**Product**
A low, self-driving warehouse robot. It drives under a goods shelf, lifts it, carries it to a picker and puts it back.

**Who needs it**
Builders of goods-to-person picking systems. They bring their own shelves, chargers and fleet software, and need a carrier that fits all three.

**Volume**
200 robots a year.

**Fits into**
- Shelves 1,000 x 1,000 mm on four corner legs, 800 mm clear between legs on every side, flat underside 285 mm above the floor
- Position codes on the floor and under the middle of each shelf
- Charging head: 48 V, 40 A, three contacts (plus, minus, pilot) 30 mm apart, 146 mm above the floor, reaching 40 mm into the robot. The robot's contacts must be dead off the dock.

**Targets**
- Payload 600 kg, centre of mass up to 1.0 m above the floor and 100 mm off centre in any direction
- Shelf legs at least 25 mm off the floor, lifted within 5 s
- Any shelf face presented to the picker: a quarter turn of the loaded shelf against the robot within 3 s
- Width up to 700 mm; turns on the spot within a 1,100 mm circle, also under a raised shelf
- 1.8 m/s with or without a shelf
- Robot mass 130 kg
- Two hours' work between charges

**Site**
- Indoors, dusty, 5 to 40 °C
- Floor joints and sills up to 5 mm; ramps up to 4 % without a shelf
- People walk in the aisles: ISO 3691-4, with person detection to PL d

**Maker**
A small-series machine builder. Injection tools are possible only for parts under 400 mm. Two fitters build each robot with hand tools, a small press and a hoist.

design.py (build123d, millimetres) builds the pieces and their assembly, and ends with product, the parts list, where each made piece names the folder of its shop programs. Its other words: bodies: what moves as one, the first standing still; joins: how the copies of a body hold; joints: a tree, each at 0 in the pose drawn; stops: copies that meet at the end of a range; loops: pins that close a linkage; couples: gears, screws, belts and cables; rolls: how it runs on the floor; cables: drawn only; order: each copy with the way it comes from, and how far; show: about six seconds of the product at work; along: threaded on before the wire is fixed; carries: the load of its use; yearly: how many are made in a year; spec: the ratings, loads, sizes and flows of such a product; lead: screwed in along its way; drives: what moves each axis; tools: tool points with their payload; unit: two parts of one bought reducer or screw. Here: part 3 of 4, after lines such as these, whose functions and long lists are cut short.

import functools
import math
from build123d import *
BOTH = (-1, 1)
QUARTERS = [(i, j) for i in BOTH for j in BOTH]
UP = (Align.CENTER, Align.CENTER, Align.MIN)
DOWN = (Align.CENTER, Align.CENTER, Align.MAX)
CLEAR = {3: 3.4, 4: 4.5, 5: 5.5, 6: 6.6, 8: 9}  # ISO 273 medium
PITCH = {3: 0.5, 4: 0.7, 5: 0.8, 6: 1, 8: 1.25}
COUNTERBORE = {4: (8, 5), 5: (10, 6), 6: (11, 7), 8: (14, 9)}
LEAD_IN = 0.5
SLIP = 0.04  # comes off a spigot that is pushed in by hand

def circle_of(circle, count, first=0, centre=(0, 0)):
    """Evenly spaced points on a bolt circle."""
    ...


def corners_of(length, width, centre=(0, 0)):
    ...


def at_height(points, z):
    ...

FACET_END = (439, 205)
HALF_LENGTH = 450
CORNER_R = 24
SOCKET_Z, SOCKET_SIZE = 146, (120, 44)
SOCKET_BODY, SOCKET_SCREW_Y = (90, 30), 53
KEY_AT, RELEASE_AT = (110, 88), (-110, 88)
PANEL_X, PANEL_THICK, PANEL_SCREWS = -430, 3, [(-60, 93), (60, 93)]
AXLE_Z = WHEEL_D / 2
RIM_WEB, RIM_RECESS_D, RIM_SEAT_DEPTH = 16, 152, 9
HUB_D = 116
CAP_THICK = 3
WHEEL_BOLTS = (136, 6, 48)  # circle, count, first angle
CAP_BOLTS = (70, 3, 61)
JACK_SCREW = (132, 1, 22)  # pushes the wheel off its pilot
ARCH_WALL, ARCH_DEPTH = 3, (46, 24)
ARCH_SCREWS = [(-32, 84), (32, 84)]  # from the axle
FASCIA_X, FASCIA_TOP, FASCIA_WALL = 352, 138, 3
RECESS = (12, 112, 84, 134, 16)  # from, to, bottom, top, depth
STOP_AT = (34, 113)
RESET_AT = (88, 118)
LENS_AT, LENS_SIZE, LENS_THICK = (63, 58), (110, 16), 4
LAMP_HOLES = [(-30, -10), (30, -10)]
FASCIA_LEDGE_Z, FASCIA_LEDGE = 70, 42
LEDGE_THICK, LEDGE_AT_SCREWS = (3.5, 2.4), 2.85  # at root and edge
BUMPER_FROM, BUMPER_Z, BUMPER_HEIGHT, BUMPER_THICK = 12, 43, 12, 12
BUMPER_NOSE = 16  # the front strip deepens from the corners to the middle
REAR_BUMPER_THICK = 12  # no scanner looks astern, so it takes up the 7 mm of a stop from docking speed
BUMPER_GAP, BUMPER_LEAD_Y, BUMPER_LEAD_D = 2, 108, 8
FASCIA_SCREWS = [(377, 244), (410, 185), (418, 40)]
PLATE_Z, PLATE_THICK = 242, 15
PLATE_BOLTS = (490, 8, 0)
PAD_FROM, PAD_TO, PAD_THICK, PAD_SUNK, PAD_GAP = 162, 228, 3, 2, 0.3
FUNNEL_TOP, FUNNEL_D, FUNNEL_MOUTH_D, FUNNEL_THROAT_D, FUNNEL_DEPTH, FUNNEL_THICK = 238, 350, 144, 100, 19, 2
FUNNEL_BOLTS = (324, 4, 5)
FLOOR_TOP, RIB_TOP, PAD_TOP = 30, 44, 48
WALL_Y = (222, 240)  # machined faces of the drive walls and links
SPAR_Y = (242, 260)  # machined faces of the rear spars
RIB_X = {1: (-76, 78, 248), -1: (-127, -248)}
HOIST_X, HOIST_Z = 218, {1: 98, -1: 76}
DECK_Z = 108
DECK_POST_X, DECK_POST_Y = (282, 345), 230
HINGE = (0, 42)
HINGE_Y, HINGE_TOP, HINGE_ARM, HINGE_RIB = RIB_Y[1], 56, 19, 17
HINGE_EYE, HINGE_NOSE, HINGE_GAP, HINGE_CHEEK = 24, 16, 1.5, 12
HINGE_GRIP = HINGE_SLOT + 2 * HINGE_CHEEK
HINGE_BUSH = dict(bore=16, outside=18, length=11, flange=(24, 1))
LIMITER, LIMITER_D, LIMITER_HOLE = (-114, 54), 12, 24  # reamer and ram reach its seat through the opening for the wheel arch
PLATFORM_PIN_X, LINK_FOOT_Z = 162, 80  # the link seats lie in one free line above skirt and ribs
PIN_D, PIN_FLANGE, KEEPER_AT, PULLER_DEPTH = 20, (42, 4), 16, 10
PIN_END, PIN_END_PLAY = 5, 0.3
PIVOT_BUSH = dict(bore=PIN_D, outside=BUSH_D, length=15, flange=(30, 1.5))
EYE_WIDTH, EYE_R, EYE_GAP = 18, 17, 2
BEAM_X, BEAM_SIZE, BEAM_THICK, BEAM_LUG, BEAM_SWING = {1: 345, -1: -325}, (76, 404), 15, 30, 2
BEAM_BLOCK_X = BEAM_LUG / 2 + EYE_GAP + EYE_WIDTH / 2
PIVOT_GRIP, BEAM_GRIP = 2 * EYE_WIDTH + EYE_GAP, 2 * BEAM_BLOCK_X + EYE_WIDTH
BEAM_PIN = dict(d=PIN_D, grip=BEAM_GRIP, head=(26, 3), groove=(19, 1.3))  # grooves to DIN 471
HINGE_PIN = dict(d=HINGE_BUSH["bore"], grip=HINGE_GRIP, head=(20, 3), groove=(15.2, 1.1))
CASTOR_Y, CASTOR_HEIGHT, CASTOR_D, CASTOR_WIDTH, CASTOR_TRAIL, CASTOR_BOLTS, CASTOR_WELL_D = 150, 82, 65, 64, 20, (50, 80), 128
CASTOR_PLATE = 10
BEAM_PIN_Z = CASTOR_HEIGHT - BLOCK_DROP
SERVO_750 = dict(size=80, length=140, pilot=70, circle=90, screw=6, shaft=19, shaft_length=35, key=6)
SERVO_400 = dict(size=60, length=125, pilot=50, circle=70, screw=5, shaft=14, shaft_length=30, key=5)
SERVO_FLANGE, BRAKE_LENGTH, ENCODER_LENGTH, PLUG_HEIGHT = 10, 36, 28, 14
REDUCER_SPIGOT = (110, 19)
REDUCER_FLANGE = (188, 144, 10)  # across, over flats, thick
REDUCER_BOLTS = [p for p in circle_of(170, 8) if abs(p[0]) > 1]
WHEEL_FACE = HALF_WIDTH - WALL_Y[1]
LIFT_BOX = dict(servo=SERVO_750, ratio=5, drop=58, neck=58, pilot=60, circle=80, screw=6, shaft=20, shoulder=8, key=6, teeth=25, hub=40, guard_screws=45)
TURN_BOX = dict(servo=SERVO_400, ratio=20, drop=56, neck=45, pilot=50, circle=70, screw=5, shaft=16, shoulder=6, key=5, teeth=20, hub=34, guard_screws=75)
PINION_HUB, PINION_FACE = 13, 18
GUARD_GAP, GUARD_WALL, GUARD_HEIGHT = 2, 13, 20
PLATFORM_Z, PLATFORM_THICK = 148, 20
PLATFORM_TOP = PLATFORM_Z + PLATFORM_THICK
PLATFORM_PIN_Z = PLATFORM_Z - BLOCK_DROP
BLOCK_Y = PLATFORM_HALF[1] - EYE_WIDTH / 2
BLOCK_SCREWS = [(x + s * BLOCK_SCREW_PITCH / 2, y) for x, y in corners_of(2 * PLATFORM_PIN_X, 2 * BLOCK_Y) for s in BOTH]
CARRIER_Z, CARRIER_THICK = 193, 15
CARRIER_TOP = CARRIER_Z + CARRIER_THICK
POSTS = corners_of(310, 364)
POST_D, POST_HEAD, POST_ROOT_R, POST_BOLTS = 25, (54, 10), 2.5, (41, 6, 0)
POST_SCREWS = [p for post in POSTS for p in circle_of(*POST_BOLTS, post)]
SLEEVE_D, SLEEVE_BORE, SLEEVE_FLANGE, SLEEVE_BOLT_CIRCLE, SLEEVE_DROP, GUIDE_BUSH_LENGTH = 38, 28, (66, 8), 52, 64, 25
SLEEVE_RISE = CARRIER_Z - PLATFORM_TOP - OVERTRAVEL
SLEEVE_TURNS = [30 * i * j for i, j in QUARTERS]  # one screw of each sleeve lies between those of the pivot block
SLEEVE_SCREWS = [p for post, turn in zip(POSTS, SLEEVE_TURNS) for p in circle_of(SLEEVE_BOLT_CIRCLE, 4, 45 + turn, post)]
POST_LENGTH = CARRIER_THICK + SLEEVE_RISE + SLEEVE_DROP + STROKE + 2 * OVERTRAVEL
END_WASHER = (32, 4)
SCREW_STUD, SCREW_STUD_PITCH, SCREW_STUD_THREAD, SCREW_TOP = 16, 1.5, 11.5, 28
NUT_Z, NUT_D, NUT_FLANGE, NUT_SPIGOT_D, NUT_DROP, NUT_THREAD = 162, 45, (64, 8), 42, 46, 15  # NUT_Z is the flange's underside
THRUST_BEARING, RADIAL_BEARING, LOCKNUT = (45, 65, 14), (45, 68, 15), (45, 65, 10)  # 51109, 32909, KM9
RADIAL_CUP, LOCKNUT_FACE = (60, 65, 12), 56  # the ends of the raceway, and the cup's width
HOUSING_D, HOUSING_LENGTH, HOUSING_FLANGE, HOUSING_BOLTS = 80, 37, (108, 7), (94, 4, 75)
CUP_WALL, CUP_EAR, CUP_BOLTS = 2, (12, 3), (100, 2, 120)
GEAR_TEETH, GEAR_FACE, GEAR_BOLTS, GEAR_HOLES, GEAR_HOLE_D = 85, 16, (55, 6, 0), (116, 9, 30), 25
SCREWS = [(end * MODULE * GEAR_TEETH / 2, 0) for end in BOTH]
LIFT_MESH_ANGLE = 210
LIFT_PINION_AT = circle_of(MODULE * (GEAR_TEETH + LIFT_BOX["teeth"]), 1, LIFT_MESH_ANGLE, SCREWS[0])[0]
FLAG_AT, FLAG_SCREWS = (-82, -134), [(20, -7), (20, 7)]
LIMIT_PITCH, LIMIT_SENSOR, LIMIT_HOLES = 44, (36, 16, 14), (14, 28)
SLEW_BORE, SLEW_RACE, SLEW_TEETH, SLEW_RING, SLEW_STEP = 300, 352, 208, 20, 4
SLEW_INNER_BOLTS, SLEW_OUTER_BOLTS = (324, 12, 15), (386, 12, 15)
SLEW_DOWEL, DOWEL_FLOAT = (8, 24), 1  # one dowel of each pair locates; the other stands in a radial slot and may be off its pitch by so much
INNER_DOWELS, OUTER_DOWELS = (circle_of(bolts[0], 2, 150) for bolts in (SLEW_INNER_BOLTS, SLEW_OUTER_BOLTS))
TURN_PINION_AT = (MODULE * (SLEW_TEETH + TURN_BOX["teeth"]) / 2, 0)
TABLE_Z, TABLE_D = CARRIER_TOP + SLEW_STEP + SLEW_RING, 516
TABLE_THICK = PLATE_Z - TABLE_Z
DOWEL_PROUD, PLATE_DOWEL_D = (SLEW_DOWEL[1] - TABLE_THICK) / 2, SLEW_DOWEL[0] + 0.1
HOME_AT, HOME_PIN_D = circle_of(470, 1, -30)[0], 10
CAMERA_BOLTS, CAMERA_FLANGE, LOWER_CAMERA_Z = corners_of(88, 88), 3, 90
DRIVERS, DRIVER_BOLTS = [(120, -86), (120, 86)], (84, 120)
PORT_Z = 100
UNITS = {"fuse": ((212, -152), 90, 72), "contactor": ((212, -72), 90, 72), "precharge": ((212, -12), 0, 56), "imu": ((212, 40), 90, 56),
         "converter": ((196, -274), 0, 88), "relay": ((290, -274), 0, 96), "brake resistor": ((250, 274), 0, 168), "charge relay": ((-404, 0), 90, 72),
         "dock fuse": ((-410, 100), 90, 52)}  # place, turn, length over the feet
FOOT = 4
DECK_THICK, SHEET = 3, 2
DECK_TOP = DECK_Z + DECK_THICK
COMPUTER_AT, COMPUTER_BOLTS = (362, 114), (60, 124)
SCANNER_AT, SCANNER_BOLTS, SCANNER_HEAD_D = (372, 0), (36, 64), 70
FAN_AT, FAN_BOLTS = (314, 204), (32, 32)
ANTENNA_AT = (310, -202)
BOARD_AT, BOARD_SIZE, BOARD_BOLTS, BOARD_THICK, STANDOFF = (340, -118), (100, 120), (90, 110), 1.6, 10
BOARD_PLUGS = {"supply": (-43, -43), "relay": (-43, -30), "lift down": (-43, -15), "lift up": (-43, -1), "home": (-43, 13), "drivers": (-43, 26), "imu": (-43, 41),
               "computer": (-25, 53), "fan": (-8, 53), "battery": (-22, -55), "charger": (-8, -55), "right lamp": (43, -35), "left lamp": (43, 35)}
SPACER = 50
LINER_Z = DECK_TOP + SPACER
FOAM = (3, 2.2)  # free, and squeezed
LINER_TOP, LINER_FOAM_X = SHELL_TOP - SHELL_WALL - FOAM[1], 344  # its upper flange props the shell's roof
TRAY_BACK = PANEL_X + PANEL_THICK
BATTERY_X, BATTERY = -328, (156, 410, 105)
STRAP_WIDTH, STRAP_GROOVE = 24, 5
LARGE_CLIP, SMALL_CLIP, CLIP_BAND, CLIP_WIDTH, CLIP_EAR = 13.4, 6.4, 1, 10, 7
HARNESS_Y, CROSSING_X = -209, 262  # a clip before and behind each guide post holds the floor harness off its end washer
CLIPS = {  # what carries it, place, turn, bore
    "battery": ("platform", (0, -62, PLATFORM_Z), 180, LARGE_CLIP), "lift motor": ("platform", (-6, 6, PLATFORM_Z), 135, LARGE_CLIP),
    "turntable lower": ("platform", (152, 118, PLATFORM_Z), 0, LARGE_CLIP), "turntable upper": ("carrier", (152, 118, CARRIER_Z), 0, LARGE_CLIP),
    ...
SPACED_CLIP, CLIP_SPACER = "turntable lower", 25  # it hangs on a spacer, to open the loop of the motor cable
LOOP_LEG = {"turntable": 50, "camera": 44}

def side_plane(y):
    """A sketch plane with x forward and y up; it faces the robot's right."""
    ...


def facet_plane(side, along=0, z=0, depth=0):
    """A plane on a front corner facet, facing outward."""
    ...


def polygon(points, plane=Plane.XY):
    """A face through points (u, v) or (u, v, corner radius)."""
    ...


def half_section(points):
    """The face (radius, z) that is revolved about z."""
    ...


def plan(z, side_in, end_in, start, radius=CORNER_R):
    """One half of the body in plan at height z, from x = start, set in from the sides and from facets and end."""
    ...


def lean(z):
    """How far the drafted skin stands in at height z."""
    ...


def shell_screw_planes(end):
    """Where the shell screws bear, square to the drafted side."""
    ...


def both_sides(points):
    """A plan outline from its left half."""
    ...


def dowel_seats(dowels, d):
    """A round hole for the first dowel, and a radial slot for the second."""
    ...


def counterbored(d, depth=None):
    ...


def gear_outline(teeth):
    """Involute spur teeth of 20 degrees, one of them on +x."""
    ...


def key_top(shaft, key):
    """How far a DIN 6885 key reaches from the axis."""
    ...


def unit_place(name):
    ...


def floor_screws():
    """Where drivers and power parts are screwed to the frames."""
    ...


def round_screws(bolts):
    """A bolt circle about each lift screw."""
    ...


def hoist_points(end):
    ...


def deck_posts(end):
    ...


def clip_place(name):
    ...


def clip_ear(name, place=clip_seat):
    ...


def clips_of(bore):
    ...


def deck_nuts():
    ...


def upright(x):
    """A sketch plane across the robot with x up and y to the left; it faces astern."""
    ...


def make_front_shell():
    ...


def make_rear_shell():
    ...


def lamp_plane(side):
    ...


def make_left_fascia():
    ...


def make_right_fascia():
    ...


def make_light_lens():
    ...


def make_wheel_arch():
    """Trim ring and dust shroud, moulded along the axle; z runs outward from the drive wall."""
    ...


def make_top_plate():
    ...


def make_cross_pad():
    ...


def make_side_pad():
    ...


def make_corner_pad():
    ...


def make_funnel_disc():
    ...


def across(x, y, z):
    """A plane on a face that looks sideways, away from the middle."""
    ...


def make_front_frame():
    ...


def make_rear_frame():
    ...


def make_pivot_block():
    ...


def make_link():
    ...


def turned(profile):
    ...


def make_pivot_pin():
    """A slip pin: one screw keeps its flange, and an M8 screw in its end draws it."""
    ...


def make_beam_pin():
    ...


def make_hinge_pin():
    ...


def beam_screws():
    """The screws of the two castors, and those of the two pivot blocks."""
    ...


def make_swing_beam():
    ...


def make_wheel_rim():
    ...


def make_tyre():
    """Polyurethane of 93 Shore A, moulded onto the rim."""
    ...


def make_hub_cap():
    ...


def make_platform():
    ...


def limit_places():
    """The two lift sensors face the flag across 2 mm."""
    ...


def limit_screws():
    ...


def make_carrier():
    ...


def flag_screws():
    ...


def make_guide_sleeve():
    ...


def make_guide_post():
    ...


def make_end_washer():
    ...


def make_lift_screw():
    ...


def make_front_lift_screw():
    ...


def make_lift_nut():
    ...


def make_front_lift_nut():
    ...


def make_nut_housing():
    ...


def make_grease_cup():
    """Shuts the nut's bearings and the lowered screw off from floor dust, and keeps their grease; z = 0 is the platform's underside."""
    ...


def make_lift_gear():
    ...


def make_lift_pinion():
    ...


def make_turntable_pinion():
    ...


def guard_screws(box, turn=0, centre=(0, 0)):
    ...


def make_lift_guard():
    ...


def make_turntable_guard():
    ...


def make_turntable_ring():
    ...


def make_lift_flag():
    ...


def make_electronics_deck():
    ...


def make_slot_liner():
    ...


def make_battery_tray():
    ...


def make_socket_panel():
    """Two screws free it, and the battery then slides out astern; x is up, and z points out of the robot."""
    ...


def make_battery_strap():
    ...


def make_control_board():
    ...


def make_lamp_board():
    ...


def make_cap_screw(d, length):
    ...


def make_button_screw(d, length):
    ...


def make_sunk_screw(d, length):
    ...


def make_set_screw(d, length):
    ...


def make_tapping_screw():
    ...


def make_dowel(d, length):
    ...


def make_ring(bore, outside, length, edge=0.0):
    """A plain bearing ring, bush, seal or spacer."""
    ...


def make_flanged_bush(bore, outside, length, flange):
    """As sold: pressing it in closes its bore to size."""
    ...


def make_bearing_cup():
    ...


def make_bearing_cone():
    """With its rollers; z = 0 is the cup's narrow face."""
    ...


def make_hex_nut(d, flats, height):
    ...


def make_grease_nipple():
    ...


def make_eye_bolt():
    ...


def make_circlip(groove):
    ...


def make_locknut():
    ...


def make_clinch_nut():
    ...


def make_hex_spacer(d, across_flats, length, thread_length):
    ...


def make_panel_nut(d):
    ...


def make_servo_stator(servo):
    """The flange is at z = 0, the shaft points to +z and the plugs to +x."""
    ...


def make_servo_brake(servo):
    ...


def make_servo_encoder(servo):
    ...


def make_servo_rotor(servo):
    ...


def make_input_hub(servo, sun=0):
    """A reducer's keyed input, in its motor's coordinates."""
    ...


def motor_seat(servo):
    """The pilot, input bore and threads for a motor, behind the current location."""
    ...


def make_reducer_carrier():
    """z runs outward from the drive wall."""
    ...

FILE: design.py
def make_reducer_ring():
    web, nose, hub = WHEEL_FACE - RIM_WEB, WHEEL_FACE - CAP_THICK, (HUB_D - SLIP) / 2
    with BuildPart() as ring:
        revolve(half_section([(62.5, 12), (70, 12), (70, web - 13), (75, web - 13), (75, web), (hub, web), (hub, nose - 1), (hub - 1, nose), (0, nose), (0, 53), (62.5, 53),
                              (62.5, 37.95), (58, 37.95), (58, 33.05), (62.5, 33.05)]))
        for bolts, z, d, depth in ((WHEEL_BOLTS, web, 6, 12), (CAP_BOLTS, nose, 4, 10)):
            with Locations(*at_height(circle_of(*bolts), z)):
                Hole(d / 2, depth)
    return ring.part


def motor_place(box):
    """Where a right-angle gearbox takes its motor."""
    return Plane((0, box["neck"], -box["drop"]), x_dir=(1, 0, 0), z_dir=(0, -1, 0)).location


def crown_wheel(box):
    """Underside and radius of the crown wheel over the input."""
    return box["servo"]["shaft"] - 1.9 - box["drop"], 0.38 * box["servo"]["size"]

def make_gearbox(box):
    """The output face is at z = 0, the motor lies toward +y."""
    size, (low, radius) = box["servo"]["size"], crown_wheel(box)
    with BuildPart() as case:
        with BuildSketch():
            RectangleRounded(size, size, 5)
        extrude(amount=-box["drop"] - size / 2)
        with BuildSketch(Plane(motor_place(box))):
            RectangleRounded(size, size, 4)
        extrude(amount=box["neck"] - size / 2 + 6)
        Cylinder((box["pilot"] - SLIP) / 2, 3, align=UP)
        chamfer(case.edges().group_by(Axis.Z)[-1], LEAD_IN)
        Hole(box["shaft"] / 2 + 2.55, -low)
        with Locations((0, 0, low - 0.1)):
            Cylinder(radius + 0.5, 8.2, align=UP, mode=Mode.SUBTRACT)
            Cylinder(radius - 3, 4, align=DOWN, mode=Mode.SUBTRACT)
        with Locations(*circle_of(box["circle"], 4, 45)):
            Hole(box["screw"] / 2, 15)
        with Locations(-Plane(motor_place(box))):
            motor_seat(box["servo"])
    return case.part


def make_gearbox_shaft(box):
    low, radius = crown_wheel(box)
    r, end = (box["shaft"] - 0.02) / 2, box["shoulder"] + PINION_HUB + PINION_FACE - 1
    with BuildPart() as shaft:
        revolve(half_section([(0, low), (radius, low), (radius, low + 8), (r + 2.5, low + 8), (r + 2.5, box["shoulder"]), (r, box["shoulder"]), (r, end - 1), (r - 1, end), (0, end)]))
        with Locations((0, 0, box["shoulder"] + 2)):
            Box(key_top(box["shaft"], box["key"]), box["key"] - 0.02, 25, align=(Align.MIN, Align.CENTER, Align.MIN))
    return shaft.part


def make_slewing_inner_ring():
    race = SLEW_RACE / 2
    with BuildPart() as ring:
        revolve(half_section([(SLEW_BORE / 2, 0), (race - 0.5, 0), (race - 0.5, 7), (race + 4.5, 12), (race - 0.5, 17), (race - 0.5, SLEW_RING), (SLEW_BORE / 2, SLEW_RING)]))
        with Locations(*at_height(circle_of(*SLEW_INNER_BOLTS), SLEW_RING)):
            counterbored(8)
        with Locations(*at_height(circle_of(*FUNNEL_BOLTS), SLEW_RING)):
            Hole(2, 10)
        extrude(dowel_seats(INNER_DOWELS, SLEW_DOWEL[0] + SLIP), amount=SLEW_RING, mode=Mode.SUBTRACT)
    return ring.part


def make_slewing_gear_ring():
    race = SLEW_RACE / 2
    with BuildPart() as ring:
        extrude(Pos(0, 0, SLEW_STEP) * gear_outline(SLEW_TEETH), amount=SLEW_RING)
        revolve(half_section([(0, 0), (race + 0.5, 0), (race + 0.5, 7.9), (race + 4.6, 12), (race + 0.5, 16.1), (race + 0.5, 30), (0, 30)]), mode=Mode.SUBTRACT)
        with Locations(*circle_of(*SLEW_OUTER_BOLTS)):
            Hole(4)
        extrude(dowel_seats(OUTER_DOWELS, SLEW_DOWEL[0] + SLIP), amount=SLEW_STEP + SLEW_RING, mode=Mode.SUBTRACT)
    return ring.part


def make_castor_plate():
    """The plate and fork of a castor have their origin on the floor, under the swivel."""
    with BuildPart() as plate:
        with BuildSketch(Plane.XY.offset(CASTOR_HEIGHT)):
            RectangleRounded(CASTOR_BOLTS[0] + 20, CASTOR_BOLTS[1] + 20, 8)
            with GridLocations(*CASTOR_BOLTS, 2, 2):
                Circle(CLEAR[8] / 2, mode=Mode.SUBTRACT)
        extrude(amount=-CASTOR_PLATE)
        revolve(half_section([(0, 71), (20.05, 71), (20.05, 74.95), (24.05, 74.95), (24.05, 79.05), (0, 79.05)]), mode=Mode.SUBTRACT)
    return plate.part


def make_castor_fork():
    axle = CASTOR_D / 2
    with BuildPart() as fork:
        revolve(half_section([(0, 67), (29, 67), (29, 71.9), (20, 71.9), (20, 75), (24, 75), (24, 79), (0, 79)]))
        extrude(polygon([(24, 68), (-27, 68), (-CASTOR_TRAIL - 15, axle - 13, 10), (-CASTOR_TRAIL + 10, axle - 13, 10)], Plane.XZ), amount=6, both=True)
        with Locations(across(-CASTOR_TRAIL, 6, axle)):
            Hole(6.05, 13)
    return fork.part


def make_castor_wheels():
    """Twin wheels on their axle, along z."""
    half = CASTOR_WIDTH / 2
    side = [(0, half - 2), (22, half - 2), (23, half), (CASTOR_D / 2, half, 3), (CASTOR_D / 2, 7, 3), (10, 7), (10, 6.1), (6, 6.1)]
    return turned(both_sides(side))


# ---- Bought: electrics


def make_camera():
    with BuildPart() as camera:
        with BuildSketch():
            RectangleRounded(102, 102, 7)
            with Locations(*CAMERA_BOLTS):
                Circle(CLEAR[4] / 2, mode=Mode.SUBTRACT)
        extrude(amount=CAMERA_FLANGE)
        Box(46, 46, 18, align=DOWN)
        with Locations((27, 0, -9)):
            Box(8, 14, 12)
        revolve(half_section([(0, 0), (10, 0), (10, 8), (7, 8), (6, 7), (0, 7.5)]))
    return camera.part


def make_driver():
    with BuildPart() as driver:
        with BuildSketch():
            RectangleRounded(DRIVER_BOLTS[0] + 20, DRIVER_BOLTS[1] + 12, 4)
            with GridLocations(*DRIVER_BOLTS, 2, 2):
                Circle(CLEAR[4] / 2, mode=Mode.SUBTRACT)
        extrude(amount=FOOT)
        Box(DRIVER_BOLTS[0] + 20, DRIVER_BOLTS[1] - 12, 34, align=UP)
        with Locations((-33, 0, 34), (33, 0, 34)), GridLocations(7, 0, 5, 1):
            Box(4, 200, 12, mode=Mode.SUBTRACT)
        Box(20, 108, PORT_Z - PAD_TOP + 8, align=UP)
    return driver.part


def make_unit(name, width, height, terminals=False):
    """A cased part on two feet."""
    length = UNITS[name][2]
    with BuildPart() as unit:
        with BuildSketch():
            RectangleRounded(length, width, 5)
            with GridLocations(length - 12, 0, 2, 1):
                Circle(CLEAR[4] / 2, mode=Mode.SUBTRACT)
        extrude(amount=FOOT)
        Box(length - 24, width, height, align=UP)
        chamfer(unit.edges().group_by(Axis.Z)[-1], 2)
        if terminals:
            Box(40, 30, PORT_Z - PAD_TOP + 7, align=UP)
    return unit.part


def make_computer():
    with BuildPart() as computer:
        with BuildSketch():
            RectangleRounded(80, COMPUTER_BOLTS[1] + 10, 3)
            with GridLocations(*COMPUTER_BOLTS, 2, 2):
                Circle(CLEAR[4] / 2, mode=Mode.SUBTRACT)
        extrude(amount=FOOT)
        Box(80, COMPUTER_BOLTS[1] - 12, 42, align=UP)
        with Locations((0, 0, 42)), GridLocations(7, 0, 10, 1):
            Box(4, 200, 14, mode=Mode.SUBTRACT)
        with Locations((-40, 0, 21)), GridLocations(0, 21, 1, 5):
            Box(8, 15, 13)
    return computer.part


def make_scanner():
    head = SCANNER_HEAD_D / 2
    with BuildPart() as scanner:
        with BuildSketch():
            RectangleRounded(80, 80, 8)
        extrude(amount=48)
        revolve(half_section([(0, 48), (head, 48), (head, 56), (head - 4, 95, 4), (0, 95)]))
        with Locations((-40, 0, 21)):
            Box(10, 36, 14)
        with GridLocations(*SCANNER_BOLTS, 2, 2):
            Cylinder(5 / 2, 9, align=UP, mode=Mode.SUBTRACT)
    return scanner.part


def make_fan():
    with BuildPart() as fan:
        with BuildSketch():
            RectangleRounded(40, 40, 3)
            Circle(18.5, mode=Mode.SUBTRACT)
            Circle(9)
            with PolarLocations(13.5, 7):
                Rectangle(13, 2, rotation=25)
            with GridLocations(*FAN_BOLTS, 2, 2):
                Circle(CLEAR[4] / 2, mode=Mode.SUBTRACT)
        extrude(amount=10)
    return fan.part


def make_cable_clip(bore):
    r = bore / 2
    with BuildPart() as clip:
        with BuildSketch(Plane.YZ):
            Rectangle(r + CLIP_EAR + 5, 2 * CLIP_BAND, align=Align.MIN)
            with Locations((0, r + CLIP_BAND)):
                Circle(r + CLIP_BAND)
                Circle(r, mode=Mode.SUBTRACT)
        extrude(amount=CLIP_WIDTH / 2, both=True)
        with Locations((0, r + CLIP_EAR)):
            Hole(CLEAR[4] / 2)
    return clip.part


def make_foam_strip():
    with BuildPart() as strip:
        Box(STRAP_WIDTH - 4, BATTERY[1] - 30, FOAM[0], align=UP)
    return strip.part


def make_antenna():
    return turned([(0, -7), (2, -7), (2, 0), (9, 0), (9, 12), (5, 16), (4, 46, 3), (0, 46)])


def make_battery():
    length, width, height = BATTERY
    with BuildPart() as battery:
        Box(length, width, height, align=UP)
        fillet(battery.edges().filter_by(Axis.Z) + battery.edges().group_by(Axis.Z)[-1], 8)
        with Locations(*[(-x - BATTERY_X, 0, height) for x in DECK_POST_X]):
            Box(STRAP_WIDTH + 0.6, width + 2, 2 * STRAP_GROOVE, mode=Mode.SUBTRACT)
        with Locations((length / 2, -130, 16)):
            Box(28, 36, 20)
        with Locations(*[(-length / 2, s * 170, SOCKET_Z - DECK_Z - SHEET) for s in BOTH]):
            Box(32, 24, 20)
        with BuildSketch(Plane((-length / 2, 0, height - 28))):  # pull handle
            RectangleRounded(48, 120, 10)
            RectangleRounded(36, 108, 4, mode=Mode.SUBTRACT)
        extrude(amount=8)
    return battery.part


def make_charging_socket():
    """z points out of the robot."""
    with BuildPart() as socket:
        with BuildSketch():
            RectangleRounded(*SOCKET_SIZE, 5)
            with GridLocations(2 * SOCKET_SCREW_Y, 0, 2, 1):
                Circle(CLEAR[4] / 2, mode=Mode.SUBTRACT)
        extrude(amount=FOOT)
        Box(*SOCKET_BODY, 18, align=DOWN)
        with GridLocations(30, 0, 3, 1):
            Box(22, 26, FOOT, align=UP, mode=Mode.SUBTRACT)
    return socket.part


def make_charging_contact():
    with BuildPart() as contact:
        Box(22, 26, 3, align=UP)
        chamfer(contact.edges().group_by(Axis.Z)[-1], 1)
    return contact.part


def make_stop_button():
    return turned([(0, -36), (11, -36), (11, 0), (14, 0), (14, 3), (9, 3), (9, 8), (16, 8), (16, 17, 5), (0, 19)])


def make_reset_button():
    return turned([(0, -22), (8, -22), (8, 0), (10, 0), (9, 3), (6.5, 3), (6.5, 5, 1), (0, 5)])


def make_key_switch():
    with BuildPart() as switch:
        revolve(half_section([(0, -30), (8, -30), (8, 0), (10.5, 0), (10.5, 12, 2), (0, 12)]))
        with Locations((0, 0, 12)):
            Box(2, 9, 16, mode=Mode.SUBTRACT)
    return switch.part


def make_release_socket():
    return turned([(0, -16), (8, -16), (8, 0), (10.5, 0), (10.5, 2), (8, 2), (8, 12), (6.5, 12), (6.5, 3), (0, 3)])


def make_bumper_strip(thick, nose=None):
    """From the middle of an end to the far edge of its corner facet; z = 0 is its middle."""
    skin = lean(BUMPER_Z)
    with BuildPart() as strip:
        extrude(plan(0, -CORNER_R, skin - thick, FASCIA_X - 30, CORNER_R + thick), amount=BUMPER_HEIGHT / 2, both=True)
        if nose:
            corners = [(FACET_END[0] - skin + thick - 1, s * FACET_END[1]) for s in BOTH]
            with BuildSketch():
                with BuildLine():
                    ThreePointArc(corners[0], (HALF_LENGTH - skin + nose, 0), corners[1])
                    Line(*corners)
                make_face()
            extrude(amount=BUMPER_HEIGHT / 2, both=True)
        extrude(plan(0, -CORNER_R / 2, skin, FASCIA_X - 40), amount=BUMPER_HEIGHT, both=True, mode=Mode.SUBTRACT)
        split(bisect_by=side_plane(BUMPER_GAP / 2), keep=Keep.BOTTOM)
        split(bisect_by=Plane(facet_plane(1, BUMPER_FROM).origin, z_dir=facet_plane(1).x_dir), keep=Keep.BOTTOM)
    return strip.part


@functools.cache
def make_limit_sensor():
    """Its sensing face is at x = 0."""
    with BuildPart() as sensor:
        Box(*LIMIT_SENSOR, align=(Align.MIN, Align.CENTER, Align.MIN))
        chamfer(sensor.edges().group_by(Axis.Z)[-1], 1)
        with Locations(*[(x, 0) for x in LIMIT_HOLES]):
            Hole(CLEAR[3] / 2)
    return sensor.part


def make_home_sensor():
    return turned([(0, -22), (4, -22), (4, 22), (3.4, 22), (3.4, 22.8), (0, 22.8)])


def at(points, z, flip=False):
    """Places at one height, upright or upside down."""
    return [Location((x, y, z), (180 * flip, 0, 0)) for x, y in points]


if __name__ == "__main__":
    # Right comes before left, rear before front.
    hubs = [across(0, s * WALL_Y[1], AXLE_Z).location for s in BOTH]
    faces = [hub * Pos(0, 0, WHEEL_FACE) for hub in hubs]
    lift_box, turn_box = Pos(*LIFT_PINION_AT, PLATFORM_Z), Pos(*TURN_PINION_AT, CARRIER_Z)
    lift_shaft, turn_shaft = lift_box * Rot(0, 0, LIFT_MESH_ANGLE), turn_box * Rot(0, 0, 180 / TURN_BOX["teeth"])
    wheel_motors = [hub * Location((0, 0, -REDUCER_SPIGOT[1]), (0, 0, 90 + 90 * s)) for hub, s in zip(hubs, BOTH)]
    big_motors = wheel_motors + [lift_box * motor_place(LIFT_BOX)]
    small_motor = turn_box * motor_place(TURN_BOX) * Rot(0, 0, 90)
    castors = at([(BEAM_X[end], s * CASTOR_Y) for end, s in QUARTERS], 0)
    beams = [Pos(BEAM_X[end], 0, CASTOR_HEIGHT) for end in BOTH]
    feet = [Plane((-PLATFORM_PIN_X, s * WALL_Y[0], LINK_FOOT_Z), x_dir=(0, 0, 1), z_dir=(0, s, 0)).location for s in BOTH]
    pins = feet + [Plane((end * PLATFORM_PIN_X, s * WALL_Y[1], PLATFORM_PIN_Z), x_dir=(0, 0, -1), z_dir=(0, -s, 0)).location for end, s in QUARTERS]
    beam_pins = [Location((BEAM_X[end] - BEAM_GRIP / 2, 0, BEAM_PIN_Z), (0, 90, 0)) for end in BOTH]
    hinge_pins = [across(HINGE[0], s * (HINGE_Y - HINGE_GRIP / 2), HINGE[1]).location for s in BOTH]
    bushes = [p * Location((0, 0, EYE_WIDTH + EYE_GAP), (180, 0, 0)) for p in pins]
    bushes += [Location((BEAM_X[end] + s * (BEAM_LUG / 2 + EYE_GAP), 0, BEAM_PIN_Z), (0, -90 * s, 0)) for end, s in QUARTERS]
    hinge_bushes = [Location((HINGE[0], side * HINGE_Y + s * HINGE_EYE / 2, HINGE[1]), (-90 * s, 0, 0)) for side, s in QUARTERS]
    blocks = at(corners_of(2 * PLATFORM_PIN_X, 2 * BLOCK_Y), PLATFORM_Z) + [beam * Location((s * BEAM_BLOCK_X, 0, 0), (0, 0, 90)) for beam in beams for s in BOTH]
    ends = at(POSTS, CARRIER_TOP - POST_LENGTH, True)
    guards = at(guard_screws(LIFT_BOX, LIFT_MESH_ANGLE, LIFT_PINION_AT), PLATFORM_TOP) + at(guard_screws(TURN_BOX, 0, TURN_PINION_AT), CARRIER_TOP)
    cameras = at([(0, 0)], LOWER_CAMERA_Z + CAMERA_FLANGE, True) + [Location((0, 0, CARRIER_TOP), (0, 0, -90))]
    stops = [facet_plane(s, *STOP_AT, RECESS[4]).location for s in BOTH]
    resets = [facet_plane(s, *RESET_AT, RECESS[4]).location for s in BOTH]
    lamps = [lamp_plane(s).location * Pos(0, 0, -BOARD_THICK) for s in BOTH]
    socket, key, release, *panel_screws = (Plane((PANEL_X, y, z), x_dir=(0, -1, 0), z_dir=(-1, 0, 0)).location for y, z in ((0, SOCKET_Z), KEY_AT, RELEASE_AT, *PANEL_SCREWS))
    radial_z, pad_z, tray_top = PLATFORM_TOP - HOUSING_LENGTH, PLATE_Z + PLATE_THICK - PAD_SUNK, DECK_Z + SHEET
    pad_turns = [Location((0, 0, pad_z), (0, 0, turn)) for turn in (0, 180)]
    pad_flips = [place * Location((0, 0, PAD_THICK), (180, 0, 0)) for place in pad_turns]

    block, bush, pin, link = make_pivot_block(), make_flanged_bush(**PIVOT_BUSH), make_pivot_pin(), make_link()
    beam, beam_pin, circlip = make_swing_beam(), make_beam_pin(), make_circlip(BEAM_PIN["groove"])
    hinge_bush, hinge_pin, hinge_circlip = make_flanged_bush(**HINGE_BUSH), make_hinge_pin(), make_circlip(HINGE_PIN["groove"])
    housing, gear, cup, locknut, bearing_cup, bearing_cone = make_nut_housing(), make_lift_gear(), make_grease_cup(), make_locknut(), make_bearing_cup(), make_bearing_cone()
    thrust_seat, thrust_runner = make_ring(47, THRUST_BEARING[1], 9.98, 0.6), make_ring(NUT_D, THRUST_BEARING[1], 4, 0.6)
    stud_washer, stud_nut, nipple = make_ring(17, 30, 3), make_hex_nut(SCREW_STUD, 24, 8), make_grease_nipple()
    slewing_dowel, eye_bolt, foam = make_dowel(*SLEW_DOWEL), make_eye_bolt(), make_foam_strip()
    bumper, rear_bumper = make_bumper_strip(BUMPER_THICK, BUMPER_NOSE), make_bumper_strip(REAR_BUMPER_THICK)
    large_clip, small_clip = make_cable_clip(LARGE_CLIP), make_cable_clip(SMALL_CLIP)
    limiter, castor_plate, castor_fork, castor_wheels = make_dowel(LIMITER_D, 36), make_castor_plate(), make_castor_fork(), make_castor_wheels()
    reducer_carrier, reducer_ring, reducer_sun = make_reducer_carrier(), make_reducer_ring(), make_input_hub(SERVO_750, 32)
    reducer_bearing, reducer_seal = make_ring(100, 124.92, 13, 0.6), make_ring(100, 124.92, 7, 0.6)
    stator, brake, encoder, rotor = make_servo_stator(SERVO_750), make_servo_brake(SERVO_750), make_servo_encoder(SERVO_750), make_servo_rotor(SERVO_750)
    arch, rim, tyre, cap = make_wheel_arch(), make_wheel_rim(), make_tyre(), make_hub_cap()
    sleeve, guide_bush, post, washer = make_guide_sleeve(), make_ring(POST_D + 0.08, SLEEVE_BORE + 0.07, GUIDE_BUSH_LENGTH, 0.3), make_guide_post(), make_end_washer()
    camera, ring_light, diffuser = make_camera(), make_ring(92, FUNNEL_THROAT_D - 1, 8), make_ring(20, 92, 1)
    driver, clinch_nut, standoff, deck_spacer, strap = make_driver(), make_clinch_nut(), make_ring(3, 4.2, STANDOFF), make_hex_spacer(5, 8, SPACER, 12), make_battery_strap()
    stop_button, reset_button, stop_nut, switch_nut, contact = make_stop_button(), make_reset_button(), make_panel_nut(22), make_panel_nut(16), make_charging_contact()
    lens, lamp_board, tapping_screw, set_screw = make_light_lens(), make_lamp_board(), make_tapping_screw(), make_set_screw(4, 8)
    funnel_spacer = make_ring(4.2, 9, FUNNEL_TOP - FUNNEL_THICK - CARRIER_TOP - SLEW_RING)
    cross_pad, side_pad, corner_pad = make_cross_pad(), make_side_pad(), make_corner_pad()

    assembly = Compound(children=[
        Location() * make_front_frame(),  # Front frame-1
        Location() * make_rear_frame(),  # Rear frame-1
        *[p * bush for p in bushes],  # Pivot bush
        *[p * pin for p in pins],  # Pivot pin
        *[p * beam_pin for p in beam_pins],  # Beam pin
        *[p * Pos(0, 0, BEAM_GRIP + PIN_END_PLAY + 0.05) * circlip for p in beam_pins],  # Circlip
        *[p * hinge_bush for p in hinge_bushes],  # Hinge bush
        *[p * hinge_pin for p in hinge_pins],  # Hinge pin
        *[p * Pos(0, 0, HINGE_GRIP + PIN_END_PLAY + 0.05) * hinge_circlip for p in hinge_pins],  # Hinge circlip
        *[p * Location((KEEPER_AT, 0, -PIN_FLANGE[1]), (180, 0, 0)) * make_button_screw(5, 16) for p in pins],  # Keeper screw
        *[p * eye_bolt for end in BOTH for p in at(hoist_points(end), HOIST_Z[end])],  # Eye bolt
        *[(-across(LIMITER[0], s * SPAR_Y[1], LIMITER[1])).location * limiter for s in BOTH],  # Limiter dowel
        *[across(-PLATFORM_PIN_X, s * WALL_Y[0], (LINK_FOOT_Z + PLATFORM_PIN_Z) / 2).location * Rot(0, 0, 90) * link for s in BOTH],  # Link
        *[p * block for p in blocks],  # Pivot block
        *[p * beam for p in beams],  # Swing beam
        *[b * p * make_button_screw(8, 30) for b in beams for p in at(beam_screws()[1], BEAM_THICK)],  # Beam screw
        *[p * castor_plate for p in castors],  # Castor plate
        *[p * castor_fork for p in castors],  # Castor fork
        *[p * Location((-CASTOR_TRAIL, 0, CASTOR_D / 2), (90, 0, 0)) * castor_wheels for p in castors],  # Castor wheel
        *[b * p * make_button_screw(8, 20) for b in beams for p in at(beam_screws()[0], -CASTOR_PLATE, True)],  # Castor screw
        *[p * reducer_carrier for p in hubs],  # Reducer carrier
        *[p * Pos(0, 0, z) * reducer_bearing for p in hubs for z in (20, 38)],  # Reducer bearing
        *[p * Pos(0, 0, 13) * reducer_seal for p in hubs],  # Reducer seal
        *[p * reducer_ring for p in hubs],  # Reducer ring
        *[p * reducer_sun for p in wheel_motors],  # Reducer sun
        *[hub * p * make_cap_screw(8, 25) for hub in hubs for p in at(REDUCER_BOLTS, REDUCER_FLANGE[2])],  # Reducer screw
        *[p * stator for p in big_motors],  # Servo stator
        *[p * brake for p in big_motors],  # Servo brake
        *[p * encoder for p in big_motors],  # Servo encoder
        *[p * rotor for p in big_motors],  # Servo rotor
        *[m * p * make_cap_screw(6, 20) for m in big_motors for p in at(circle_of(SERVO_750["circle"], 4, 45), -SERVO_FLANGE, True)],  # Servo screw
        *[p * arch for p in hubs],  # Wheel arch
        *[hub * p * make_button_screw(5, 16) for hub in hubs for p in at(ARCH_SCREWS, ARCH_WALL)],  # Arch screw
        *[p * rim for p in faces],  # Wheel rim
        *[p * tyre for p in faces],  # Tyre
        *[face * p * make_cap_screw(6, 16) for face in faces for p in at(circle_of(*WHEEL_BOLTS), -RIM_SEAT_DEPTH)],  # Wheel screw
        *[face * Pos(*circle_of(*JACK_SCREW)[0]) * make_set_screw(8, RIM_WEB) for face in faces],  # Jack screw
        *[p * cap for p in faces],  # Hub cap
        *[face * p * make_sunk_screw(4, 10) for face in faces for p in at(circle_of(*CAP_BOLTS), 0)],  # Hub cap screw
        Pos(0, 0, PLATFORM_Z) * make_platform(),  # Platform-1
        *[p * make_cap_screw(8, 25) for p in at(BLOCK_SCREWS, PLATFORM_TOP - COUNTERBORE[8][1])],  # Block screw
        *[p * Rot(0, 0, turn) * sleeve for p, turn in zip(at(POSTS, PLATFORM_TOP), SLEEVE_TURNS)],  # Guide sleeve
        *[p * Pos(0, 0, z) * guide_bush for p in at(POSTS, PLATFORM_TOP) for z in (-SLEEVE_DROP, SLEEVE_RISE - GUIDE_BUSH_LENGTH)],  # Guide bush
        *[p * make_cap_screw(6, 20) for p in at(SLEEVE_SCREWS, PLATFORM_TOP + SLEEVE_FLANGE[1])],  # Sleeve screw
        *[p * housing for p in at(SCREWS, PLATFORM_TOP)],  # Nut housing
        *[p * make_sunk_screw(5, 20) for p in at(round_screws(HOUSING_BOLTS), PLATFORM_TOP)],  # Housing screw
        *[p * thrust_seat for p in at(SCREWS, NUT_Z - THRUST_BEARING[2])],  # Thrust bearing seat
        *[p * thrust_runner for p in at(SCREWS, NUT_Z - 4)],  # Thrust bearing runner
        *[p * bearing_cup for p in at(SCREWS, radial_z)],  # Nut bearing outer ring
        *[p * bearing_cone for p in at(SCREWS, radial_z)],  # Nut bearing inner ring
        Pos(*SCREWS[0], NUT_Z) * make_lift_nut(),  # Lift nut-1
        Pos(*SCREWS[1], NUT_Z) * make_front_lift_nut(),  # Front lift nut-1
        *[p * locknut for p in at(SCREWS, radial_z + RADIAL_CUP[2] - RADIAL_BEARING[2])],  # Locknut
        *[p * cup for p in at(SCREWS, PLATFORM_Z)],  # Grease cup
        *[p * make_cap_screw(4, 12) for p in at(round_screws(CUP_BOLTS), PLATFORM_Z - CUP_EAR[1], True)],  # Cup screw
        *[p * Rot(0, 0, -end * LIFT_MESH_ANGLE) * gear for p, end in zip(at(SCREWS, NUT_Z + NUT_FLANGE[1]), BOTH)],  # Lift gear
        *[p * make_cap_screw(4, 18) for p in at(round_screws(GEAR_BOLTS), NUT_Z + NUT_FLANGE[1] + GEAR_FACE - COUNTERBORE[4][1])],  # Gear screw
        lift_box * make_gearbox(LIFT_BOX),  # Lift gearbox-1
        big_motors[2] * make_input_hub(SERVO_750),  # Lift gearbox input-1
        lift_shaft * make_gearbox_shaft(LIFT_BOX),  # Lift gearbox shaft-1
        lift_shaft * Pos(0, 0, LIFT_BOX["shoulder"]) * make_lift_pinion(),  # Lift pinion-1
        *[p * Location((key_top(b["shaft"], b["key"]) + 8, 0, b["shoulder"] + PINION_HUB / 2), (0, 90, 0)) * set_screw for p, b in ((lift_shaft, LIFT_BOX), (turn_shaft, TURN_BOX))],  # Set screw
        *[p * make_cap_screw(6, 25) for p in at(circle_of(LIFT_BOX["circle"], 4, 45, LIFT_PINION_AT), PLATFORM_TOP - COUNTERBORE[6][1])],  # Lift gearbox screw
        Pos(*SCREWS[0], CARRIER_Z) * make_lift_screw(),  # Lift screw-1
        Pos(*SCREWS[1], CARRIER_Z) * make_front_lift_screw(),  # Front lift screw-1
        *[p * stud_washer for p in at(SCREWS, CARRIER_TOP)],  # Stud washer
        *[p * stud_nut for p in at(SCREWS, CARRIER_TOP + 3)],  # Stud nut
        *[p * nipple for p in at(SCREWS, CARRIER_Z + SCREW_TOP)],  # Grease nipple
        *[p * post for p in at(POSTS, CARRIER_TOP)],  # Guide post
        *[p * make_cap_screw(6, 20) for p in at(POST_SCREWS, CARRIER_TOP + POST_HEAD[1])],  # Guide screw
        Pos(0, 0, CARRIER_Z) * make_carrier(),  # Carrier-1
        *[p * washer for p in ends],  # End washer
        *[p * Pos(0, 0, END_WASHER[1]) * make_button_screw(8, 20) for p in ends],  # End screw
        Location((*FLAG_AT, CARRIER_Z), (0, 0, 90)) * make_lift_flag(),  # Lift flag-1

        *[p * make_cap_screw(4, 12) for p in at(flag_screws(), CARRIER_Z - SHEET, True)],  # Flag screw
        *[p * make_limit_sensor() for p in limit_places()],  # Lift sensor
        *[p * make_cap_screw(3, 20) for p in at(limit_screws(), PLATFORM_TOP + LIMIT_SENSOR[2])],  # Sensor screw
        turn_box * make_gearbox(TURN_BOX),  # Turntable gearbox-1
        small_motor * make_input_hub(SERVO_400),  # Turntable gearbox input-1
        turn_shaft * make_gearbox_shaft(TURN_BOX),  # Turntable gearbox shaft-1
        turn_shaft * Pos(0, 0, TURN_BOX["shoulder"]) * make_turntable_pinion(),  # Turntable pinion-1
        *[p * make_cap_screw(5, 20) for p in at(circle_of(TURN_BOX["circle"], 4, 45, TURN_PINION_AT), CARRIER_TOP - COUNTERBORE[5][1])],  # Turntable gearbox screw
        small_motor * make_servo_stator(SERVO_400),  # Turntable stator-1
        small_motor * make_servo_brake(SERVO_400),  # Turntable brake-1
        small_motor * make_servo_encoder(SERVO_400),  # Turntable encoder-1
        small_motor * make_servo_rotor(SERVO_400),  # Turntable rotor-1
        *[small_motor * p * make_cap_screw(5, 20) for p in at(circle_of(SERVO_400["circle"], 4, 45), -SERVO_FLANGE, True)],  # Turntable motor screw
        Pos(0, 0, CARRIER_TOP) * make_slewing_inner_ring(),  # Slewing inner ring-1
        Pos(0, 0, CARRIER_TOP) * make_slewing_gear_ring(),  # Slewing gear ring-1
        *[p * make_cap_screw(8, 25) for p in at(circle_of(*SLEW_INNER_BOLTS), CARRIER_TOP + SLEW_RING - COUNTERBORE[8][1])],  # Slewing screw
        Pos(*HOME_AT, CARRIER_TOP) * make_home_sensor(),  # Home sensor-1
        Pos(*HOME_AT, CARRIER_TOP + 4) * make_panel_nut(8),  # Sensor nut-1
        Location((*LIFT_PINION_AT, PLATFORM_TOP), (0, 0, LIFT_MESH_ANGLE)) * make_lift_guard(),  # Lift guard-1
        Pos(*TURN_PINION_AT, CARRIER_TOP) * make_turntable_guard(),  # Turntable guard-1
        *[p * Pos(0, 0, GUARD_HEIGHT) * make_sunk_screw(4, 30) for p in guards],  # Guard screw
        *[clip_place(name) * large_clip for name in clips_of(LARGE_CLIP)],  # Large cable clip
        *[clip_place(name) * small_clip for name in clips_of(SMALL_CLIP)],  # Small cable clip
        *[clip_ear(name, clip_place) * Pos(0, 0, 2 * CLIP_BAND) * make_cap_screw(4, 10) for name in CLIPS],  # Clip screw
        clip_ear(SPACED_CLIP) * make_hex_spacer(4, 7, CLIP_SPACER, 10),  # Clip spacer-1
        Pos(0, 0, TABLE_Z) * make_turntable_ring(),  # Turntable ring-1
        Pos(*HOME_AT, TABLE_Z) * make_dowel(HOME_PIN_D, TABLE_THICK),  # Home dowel-1
        *[p * slewing_dowel for p in at(INNER_DOWELS, CARRIER_Z) + at(OUTER_DOWELS, TABLE_Z - DOWEL_PROUD)],  # Slewing dowel
        *[p * make_sunk_screw(8, 25) for p in at(circle_of(*SLEW_OUTER_BOLTS), PLATE_Z)],  # Ring screw
        Pos(0, 0, PLATE_Z) * make_top_plate(),  # Top plate-1
        *[p * cross_pad for p in pad_turns],  # Cross pad
        *[p * side_pad for p in pad_turns],  # Side pad
        *[p * corner_pad for p in pad_turns + pad_flips],  # Corner pad
        *[p * make_cap_screw(8, 16) for p in at(circle_of(*PLATE_BOLTS), PLATE_Z + PLATE_THICK - COUNTERBORE[8][1])],  # Plate screw
        *[p * funnel_spacer for p in at(circle_of(*FUNNEL_BOLTS), CARRIER_TOP + SLEW_RING)],  # Funnel spacer
        Pos(0, 0, FUNNEL_TOP - FUNNEL_DEPTH) * make_funnel_disc(),  # Funnel disc-1
        *[p * make_button_screw(4, 16) for p in at(circle_of(*FUNNEL_BOLTS), FUNNEL_TOP)],  # Funnel screw
        *[p * camera for p in cameras],  # Camera
        *[p * Pos(0, 0, CAMERA_FLANGE) * ring_light for p in cameras],  # Camera ring
        *[p * Pos(0, 0, CAMERA_FLANGE) * diffuser for p in cameras],  # Camera diffuser
        *[p * make_cap_screw(4, 12) for z in (LOWER_CAMERA_Z, CARRIER_TOP) for p in at(CAMERA_BOLTS, z + CAMERA_FLANGE)],  # Camera screw
        *[p * driver for p in at(DRIVERS, PAD_TOP)],  # Servo driver
        unit_place("fuse") * make_unit("fuse", 44, 40, True),  # Fuse block-1
        unit_place("contactor") * make_unit("contactor", 48, 44, True),  # Contactor-1
        unit_place("imu") * make_unit("imu", 36, 20),  # Inertial sensor-1
        unit_place("converter") * make_unit("converter", 40, PORT_Z - PAD_TOP),  # Converter-1
        unit_place("relay") * make_unit("relay", 40, PORT_Z - PAD_TOP),  # Safety relay-1
        unit_place("precharge") * make_unit("precharge", 28, 16),  # Precharge resistor-1
        unit_place("brake resistor") * make_unit("brake resistor", 40, 20),  # Brake resistor-1
        unit_place("charge relay") * make_unit("charge relay", 34, 44),  # Charge relay-1
        unit_place("dock fuse") * make_unit("dock fuse", 20, 22),  # Dock fuse-1
        *[p * make_cap_screw(4, 12) for p in at(floor_screws(), PAD_TOP + FOOT)],  # Floor screw
        Location() * make_electronics_deck(),  # Electronics deck-1
        *[p * clinch_nut for p in at(deck_nuts(), DECK_Z, True)],  # Deck nut
        *[p * standoff for p in at(corners_of(*BOARD_BOLTS, BOARD_AT), DECK_Z)],  # Standoff
        Pos(*BOARD_AT, DECK_Z + STANDOFF) * make_control_board(),  # Control board-1
        *[p * make_cap_screw(3, 8) for p in at(corners_of(*BOARD_BOLTS, BOARD_AT), DECK_Z + STANDOFF + BOARD_THICK)],  # Board screw
        Pos(*COMPUTER_AT, DECK_TOP) * make_computer(),  # Computer-1
        Pos(*SCANNER_AT, DECK_TOP) * make_scanner(),  # Laser scanner-1
        *[p * make_cap_screw(4, 10) for p in at(corners_of(*COMPUTER_BOLTS, COMPUTER_AT), DECK_TOP + FOOT)],  # Deck screw
        *[p * make_button_screw(5, 10) for p in at(corners_of(*SCANNER_BOLTS, SCANNER_AT), DECK_Z, True)],  # Scanner screw
        Pos(*FAN_AT, DECK_TOP) * make_fan(),  # Fan-1
        *[p * make_cap_screw(4, 16) for p in at(corners_of(*FAN_BOLTS, FAN_AT), DECK_TOP + 10)],  # Fan screw
        Pos(*ANTENNA_AT, DECK_TOP) * make_antenna(),  # Antenna-1
        *[p * deck_spacer for p in at(deck_posts(1)[2:], DECK_TOP)],  # Deck spacer
        *[p * make_cap_screw(5, 16) for p in at(deck_posts(1)[:2], DECK_TOP) + at(deck_posts(-1), tray_top + SHEET)],  # Post screw
        Location() * make_slot_liner(),  # Slot liner-1
        *[p * make_button_screw(5, 10) for p in at(deck_posts(1)[2:], LINER_Z + SHEET)],  # Liner screw
        Location() * make_right_fascia(),  # Right fascia-1
        Location() * make_left_fascia(),  # Left fascia-1
        *[facet_plane(s, *LENS_AT, FASCIA_WALL).location * lens for s in BOTH],  # Light lens
        *[p * lamp_board for p in lamps],  # Lamp board
        *[lamp * p * tapping_screw for lamp in lamps for p in at(LAMP_HOLES, 0, True)],  # Lamp screw
        *[p * stop_button for p in stops],  # Stop button
        *[p * Pos(0, 0, -FASCIA_WALL) * stop_nut for p in stops],  # Stop button nut
        *[p * reset_button for p in resets],  # Reset button
        key * make_key_switch(),  # Key switch-1
        release * make_release_socket(),  # Release socket-1
        *[p * switch_nut for p in [r * Pos(0, 0, -FASCIA_WALL) for r in resets] + [r * Pos(0, 0, -PANEL_THICK) for r in (key, release)]],  # Switch nut
        *[Pos(x, s * y, FASCIA_LEDGE_Z + LEDGE_AT_SCREWS) * make_button_screw(5, 16) for s in BOTH for x, y in FASCIA_SCREWS],  # Fascia screw
        *[Pos(0, 0, BUMPER_Z) * Rot(90 - 90 * s, 0, 0) * bumper for s in BOTH],  # Bumper strip
        *[Location((0, 0, BUMPER_Z), (0, 0, 180)) * Rot(90 + 90 * s, 0, 0) * rear_bumper for s in BOTH],  # Rear bumper strip
        Location() * make_battery_tray(),  # Battery tray-1
        upright(TRAY_BACK).location * make_socket_panel(),  # Socket panel-1
        *[socket * p * clinch_nut for p in at(circle_of(2 * SOCKET_SCREW_Y, 2), -PANEL_THICK, True)],  # Panel nut
        *[p * Location((0, 0, -PANEL_THICK - SHEET), (180, 0, 0)) * clinch_nut for p in panel_screws],  # Tray nut
        *[p * make_button_screw(4, 10) for p in panel_screws],  # Panel screw
        socket * make_charging_socket(),  # Charging socket-1
        *[socket * Pos(x, 0, 0) * contact for x in (-30, 0, 30)],  # Charging contact
        *[socket * p * make_button_screw(4, 12) for p in at(circle_of(2 * SOCKET_SCREW_Y, 2), FOOT)],  # Socket screw
        Pos(BATTERY_X, 0, tray_top) * make_battery(),  # Battery-1
        *[p * foam for p in at([(-x, 0) for x in DECK_POST_X], tray_top + BATTERY[2] - STRAP_GROOVE) + at([(LINER_FOAM_X, 0)], LINER_TOP)],  # Foam strip
        *[Location((-x, 0, tray_top), (0, 0, 90)) * strap for x in DECK_POST_X],  # Battery strap
        Location() * make_rear_shell(),  # Rear shell-1
        Location() * make_front_shell(),  # Front shell-1
        *[p.location * make_button_screw(5, 12) for end in BOTH for p in shell_screw_planes(end)],  # Shell screw
    ])


def copies(name, first, last=None):
    return [f"{name}-{k}" for k in range(first, (last or first) + 1)]


def made(name, material, finish, **more):
    return {name: {"folder": name.lower().replace(" ", "_"), "material": material, "finish": finish, **more}}


def bought(what, finish, grams, material="steel", **more):
    return {"bought": what, "finish": finish, "grams": grams, "material": material, **more}


def thread(d, z0, z1, points=((0, 0),), pitch=None, male=False, place=Location()):
    return [{"male": male, "d": d, "pitch": pitch or PITCH[d], "from": list((place * Pos(x, y, z0)).position), "to": list((place * Pos(x, y, z1)).position)} for x, y in points]


def motor_threads(servo, place):
    return thread(servo["screw"], 0, 13, circle_of(servo["circle"], 4, 45), place=place)


def gearbox_threads(box):
    return thread(box["screw"], 0, -15, circle_of(box["circle"], 4, 45)) + motor_threads(box["servo"], motor_place(box))


def put(names, way=(0, 0, 1), travel=40):
    return {"put": [names] if isinstance(names, str) else names, "from": list(way), "travel": travel}


def group(name, first, *steps):
    return {"group": name, "steps": [{"put": [first] if isinstance(first, str) else first}, *steps]}


def servo_copies(k):
    return [f"Servo {part}-{k}" for part in ("stator", "brake", "encoder", "rotor")]


def castor_beam_steps(k):
    steps = []
    for n, s in zip((3 + 2 * k, 4 + 2 * k), BOTH):
        steps += [group(f"block {n}", f"Pivot block-{n}", put(f"Pivot bush-{n + 2}", (-s, 0, 0), 20)), put(f"@block {n}", BELOW)]
    steps += [put(copies("Beam screw", 4 * k - 3, 4 * k))]
    castors = [step for n in (2 * k - 1, 2 * k) for step in (put([f"Castor {part}-{n}" for part in ("plate", "fork", "wheel")], BELOW, 70), put(copies("Castor screw", 4 * n - 3, 4 * n), BELOW, 100))]
    return [group(f"beam {k}", f"Swing beam-{k}", *steps), put(f"@beam {k}", travel=200), {"put": [f"Beam pin-{k}"], "path": [[-78.4, 0, 0], [0, 0, 80]]}, put(f"Circlip-{k}", AHEAD, 8), *castors]


def wheel_drive_steps(k, s):
    out, inward = (0, s, 0), (0, -s, 0)
    return [put([f"Reducer {part}-{k}" for part in ("carrier", "seal", "ring", "sun")] + copies("Reducer bearing", 2 * k - 1, 2 * k), out, 110), put(copies("Reducer screw", 6 * k - 5, 6 * k), out, 90),
            {"put": servo_copies(k), "path": [[0, -36 * s, 0], [0, 0, 160]]}, put(copies("Servo screw", 4 * k - 3, 4 * k), inward, 150)]


def wheel_steps(k, s):
    out = (0, s, 0)
    return [put(f"Wheel arch-{k}", out, 90), put(copies("Arch screw", 2 * k - 1, 2 * k), out, 90),
            group(f"wheel {k}", f"Wheel rim-{k}", {"put": [f"Tyre-{k}"], "in_place": "poured"}), put(f"@wheel {k}", out, 70), put(copies("Wheel screw", 6 * k - 5, 6 * k), out), put(f"Jack screw-{k}", out),
            put(f"Hub cap-{k}", out), put(copies("Hub cap screw", 3 * k - 2, 3 * k), out)]


def fascia_steps(k, s, name):
    out = facet_plane(s).z_dir
    return [group(f"fascia {k}", name, put(f"Light lens-{k}", out), put(f"Lamp board-{k}", -out, 12), put(copies("Lamp screw", 2 * k - 1, 2 * k), -out, 15),
                  put([f"Stop button-{k}", f"Reset button-{k}"], out, 60), put([f"Stop button nut-{k}", f"Switch nut-{k}"], -out)),
            put(f"@fascia {k}", travel=160), put(copies("Fascia screw", 3 * k - 2, 3 * k))]


def lift_nut_steps(k, nut):
    """Both bearings are separable: each ring is pressed onto its own seat, so that no force passes through balls or rollers."""
    return [group(f"nut unit {k}", f"Nut housing-{k}", put(f"Nut bearing outer ring-{k}", BELOW), put(f"Thrust bearing seat-{k}"),
                  group(f"nut {k}", nut, put(f"Thrust bearing runner-{k}", BELOW, 60)), put(f"@nut {k}", travel=60),
                  put(f"Nut bearing inner ring-{k}", BELOW), put(f"Locknut-{k}", BELOW)),
            put(f"@nut unit {k}", travel=60), put(copies("Housing screw", 4 * k - 3, 4 * k))]


def clip_copies(*starts):
    """The cable clips whose name, or whose carrier, begins so; and their screws."""
    names = [name for name, clip in CLIPS.items() if name.startswith(starts) or clip[0] in starts]
    return ([f"{size} cable clip-{k}" for size, bore in (("Large", LARGE_CLIP), ("Small", SMALL_CLIP)) for k, name in enumerate(clips_of(bore), 1) if name in names],
            [f"Clip screw-{k}" for k, name in enumerate(CLIPS, 1) if name in names])


def clip_steps(way, *starts):
    return [put(names, way) for names in clip_copies(*starts)]


def camera_copies(k):
    return [f"Camera-{k}", f"Camera ring-{k}", f"Camera diffuser-{k}"]


def lead(d, colour, leaves, arrives, *route):
    """A cable that leaves and arrives in these directions; a body's name holds for the points after it, and an axis sets the direction too."""
    points = []
    for item in route:
        if isinstance(item, str):
            body = item
        else:
            points.append((body, item.position, item.direction) if isinstance(item, Axis) else (body, Vector(item), None))
    ways = [leaves, *((c[1] - a[1]).normalized() if b[2] is None else b[2] for a, b, c in zip(points, points[1:], points[2:])), arrives]
    return {"d": d, "finish": f"{colour} rubber", "through": [[body, list(p), list(way)] for (body, p, _), way in zip(points, ways)]}


def clipped(name, aside=0, up=0, back=False):
    """A cable's way through a clip: forward, or to the right where the clip lies across the robot."""
    carrier, _, _, bore = CLIPS[name]
    ends = ((clip_place(name) * Pos(s * (CLIP_WIDTH / 2 + 1), aside, bore / 2 + CLIP_BAND + up)).position for s in BOTH)
    a, b = sorted(ends, key=lambda p: p.X - p.Y, reverse=back)
    return FRONT if carrier == "deck" else carrier, Axis(a, b - a), Axis(b, b - a)


def deck_run(aside, up, *clips):
    return [item for k in clips for item in clipped(f"deck {k}", aside, up, clips[0] > clips[-1])]


def floor_run(aside, up, last=5):
    """Forward along the right wall. It passes from frame to frame in a slack dip under the wheel motor, on the hinge's axis."""
    clips = [clipped(f"floor {k}", aside, up) for k in range(1, last + 1)]
    dip = [(RIB_X[1][0], HARNESS_Y + aside, PAD_TOP + 5 + up), Axis((HINGE[0], HARNESS_Y + aside, HINGE[1] + up), AHEAD)]
    return *sum(clips[:2], ()), FRONT, *dip, *sum(clips[2:], ())


def through_beam(aside, up):
    return [Axis((RIB_X[-1][1], aside, BEAM_PIN_Z + up), AHEAD)]


def lift_loop(name, way, aside=0):
    """A hairpin between a clip under the carrier and one under the platform. It stands in a window, and opens as the lift rises."""
    upper, lower = clipped(f"{name} upper", aside, back=way < 0), clipped(f"{name} lower", aside, back=way > 0)
    top, bottom, out = upper[2].position, lower[1].position, Vector(way, 0, 0)
    leg, radius = out * LOOP_LEG[name], (top.Z - bottom.Z) / 2
    return *upper, Axis(top + leg, out), "platform", Axis((top + bottom) / 2 + leg + out * radius, BELOW), Axis(bottom + leg, -out), *lower


def bumper_end(end, side, aside=0):
    return end * (HALF_LENGTH - 2.5), side * (BUMPER_LEAD_Y + aside), BUMPER_Z


def board_plug(name):
    return BOARD_AT[0] + BOARD_PLUGS[name][0], BOARD_AT[1] + BOARD_PLUGS[name][1], DECK_Z + STANDOFF + BOARD_THICK


def facet_point(side, along, z, depth):
    return tuple(facet_plane(side, along, z, depth).origin)


ABOVE, BELOW, AHEAD, ASTERN, LEFT, RIGHT = (0, 0, 1), (0, 0, -1), (1, 0, 0), (-1, 0, 0), (0, 1, 0), (0, -1, 0)
FRONT, REAR = "front frame", "rear frame"
SIDES = [(1, -1, "right"), (2, 1, "left")]
NUTS = [(1, "lift nut", "Lift nut-1", "Lift screw-1"), (2, "front lift nut", "Front lift nut-1", "Front lift screw-1")]
CASTORS = list(enumerate(QUARTERS, 1))
BLACK, SHELL_GREY, ALUMINIUM = "#202324 paint", "#e3e7e9 plastic", "aluminium 6061-T6"
CASTOR = "twin-wheel swivel castor 65 mm, 2 x 25 polyurethane, 300 kg"
REDUCER = "planetary wheel reducer 15:1, 100 Nm, with angular-contact bearings and lip seal"
MOTOR_750 = "servo motor 48 V 750 W, 2.4 Nm, 3000 rpm, with 24 V brake and 17-bit multi-turn absolute encoder"
MOTOR_400 = "servo motor 48 V 400 W, 1.27 Nm, 3000 rpm, with 24 V brake and 17-bit multi-turn absolute encoder"
GEARBOX_80, GEARBOX_60 = "right-angle planetary gearbox size 80, 5:1", "right-angle planetary gearbox size 60, 20:1"
SLEWING_RING = "sealed four-point slewing bearing, bore 300, 208 hardened teeth of module 2, with M4 holes, and a dowel hole and a radial dowel slot in each ring, to order"
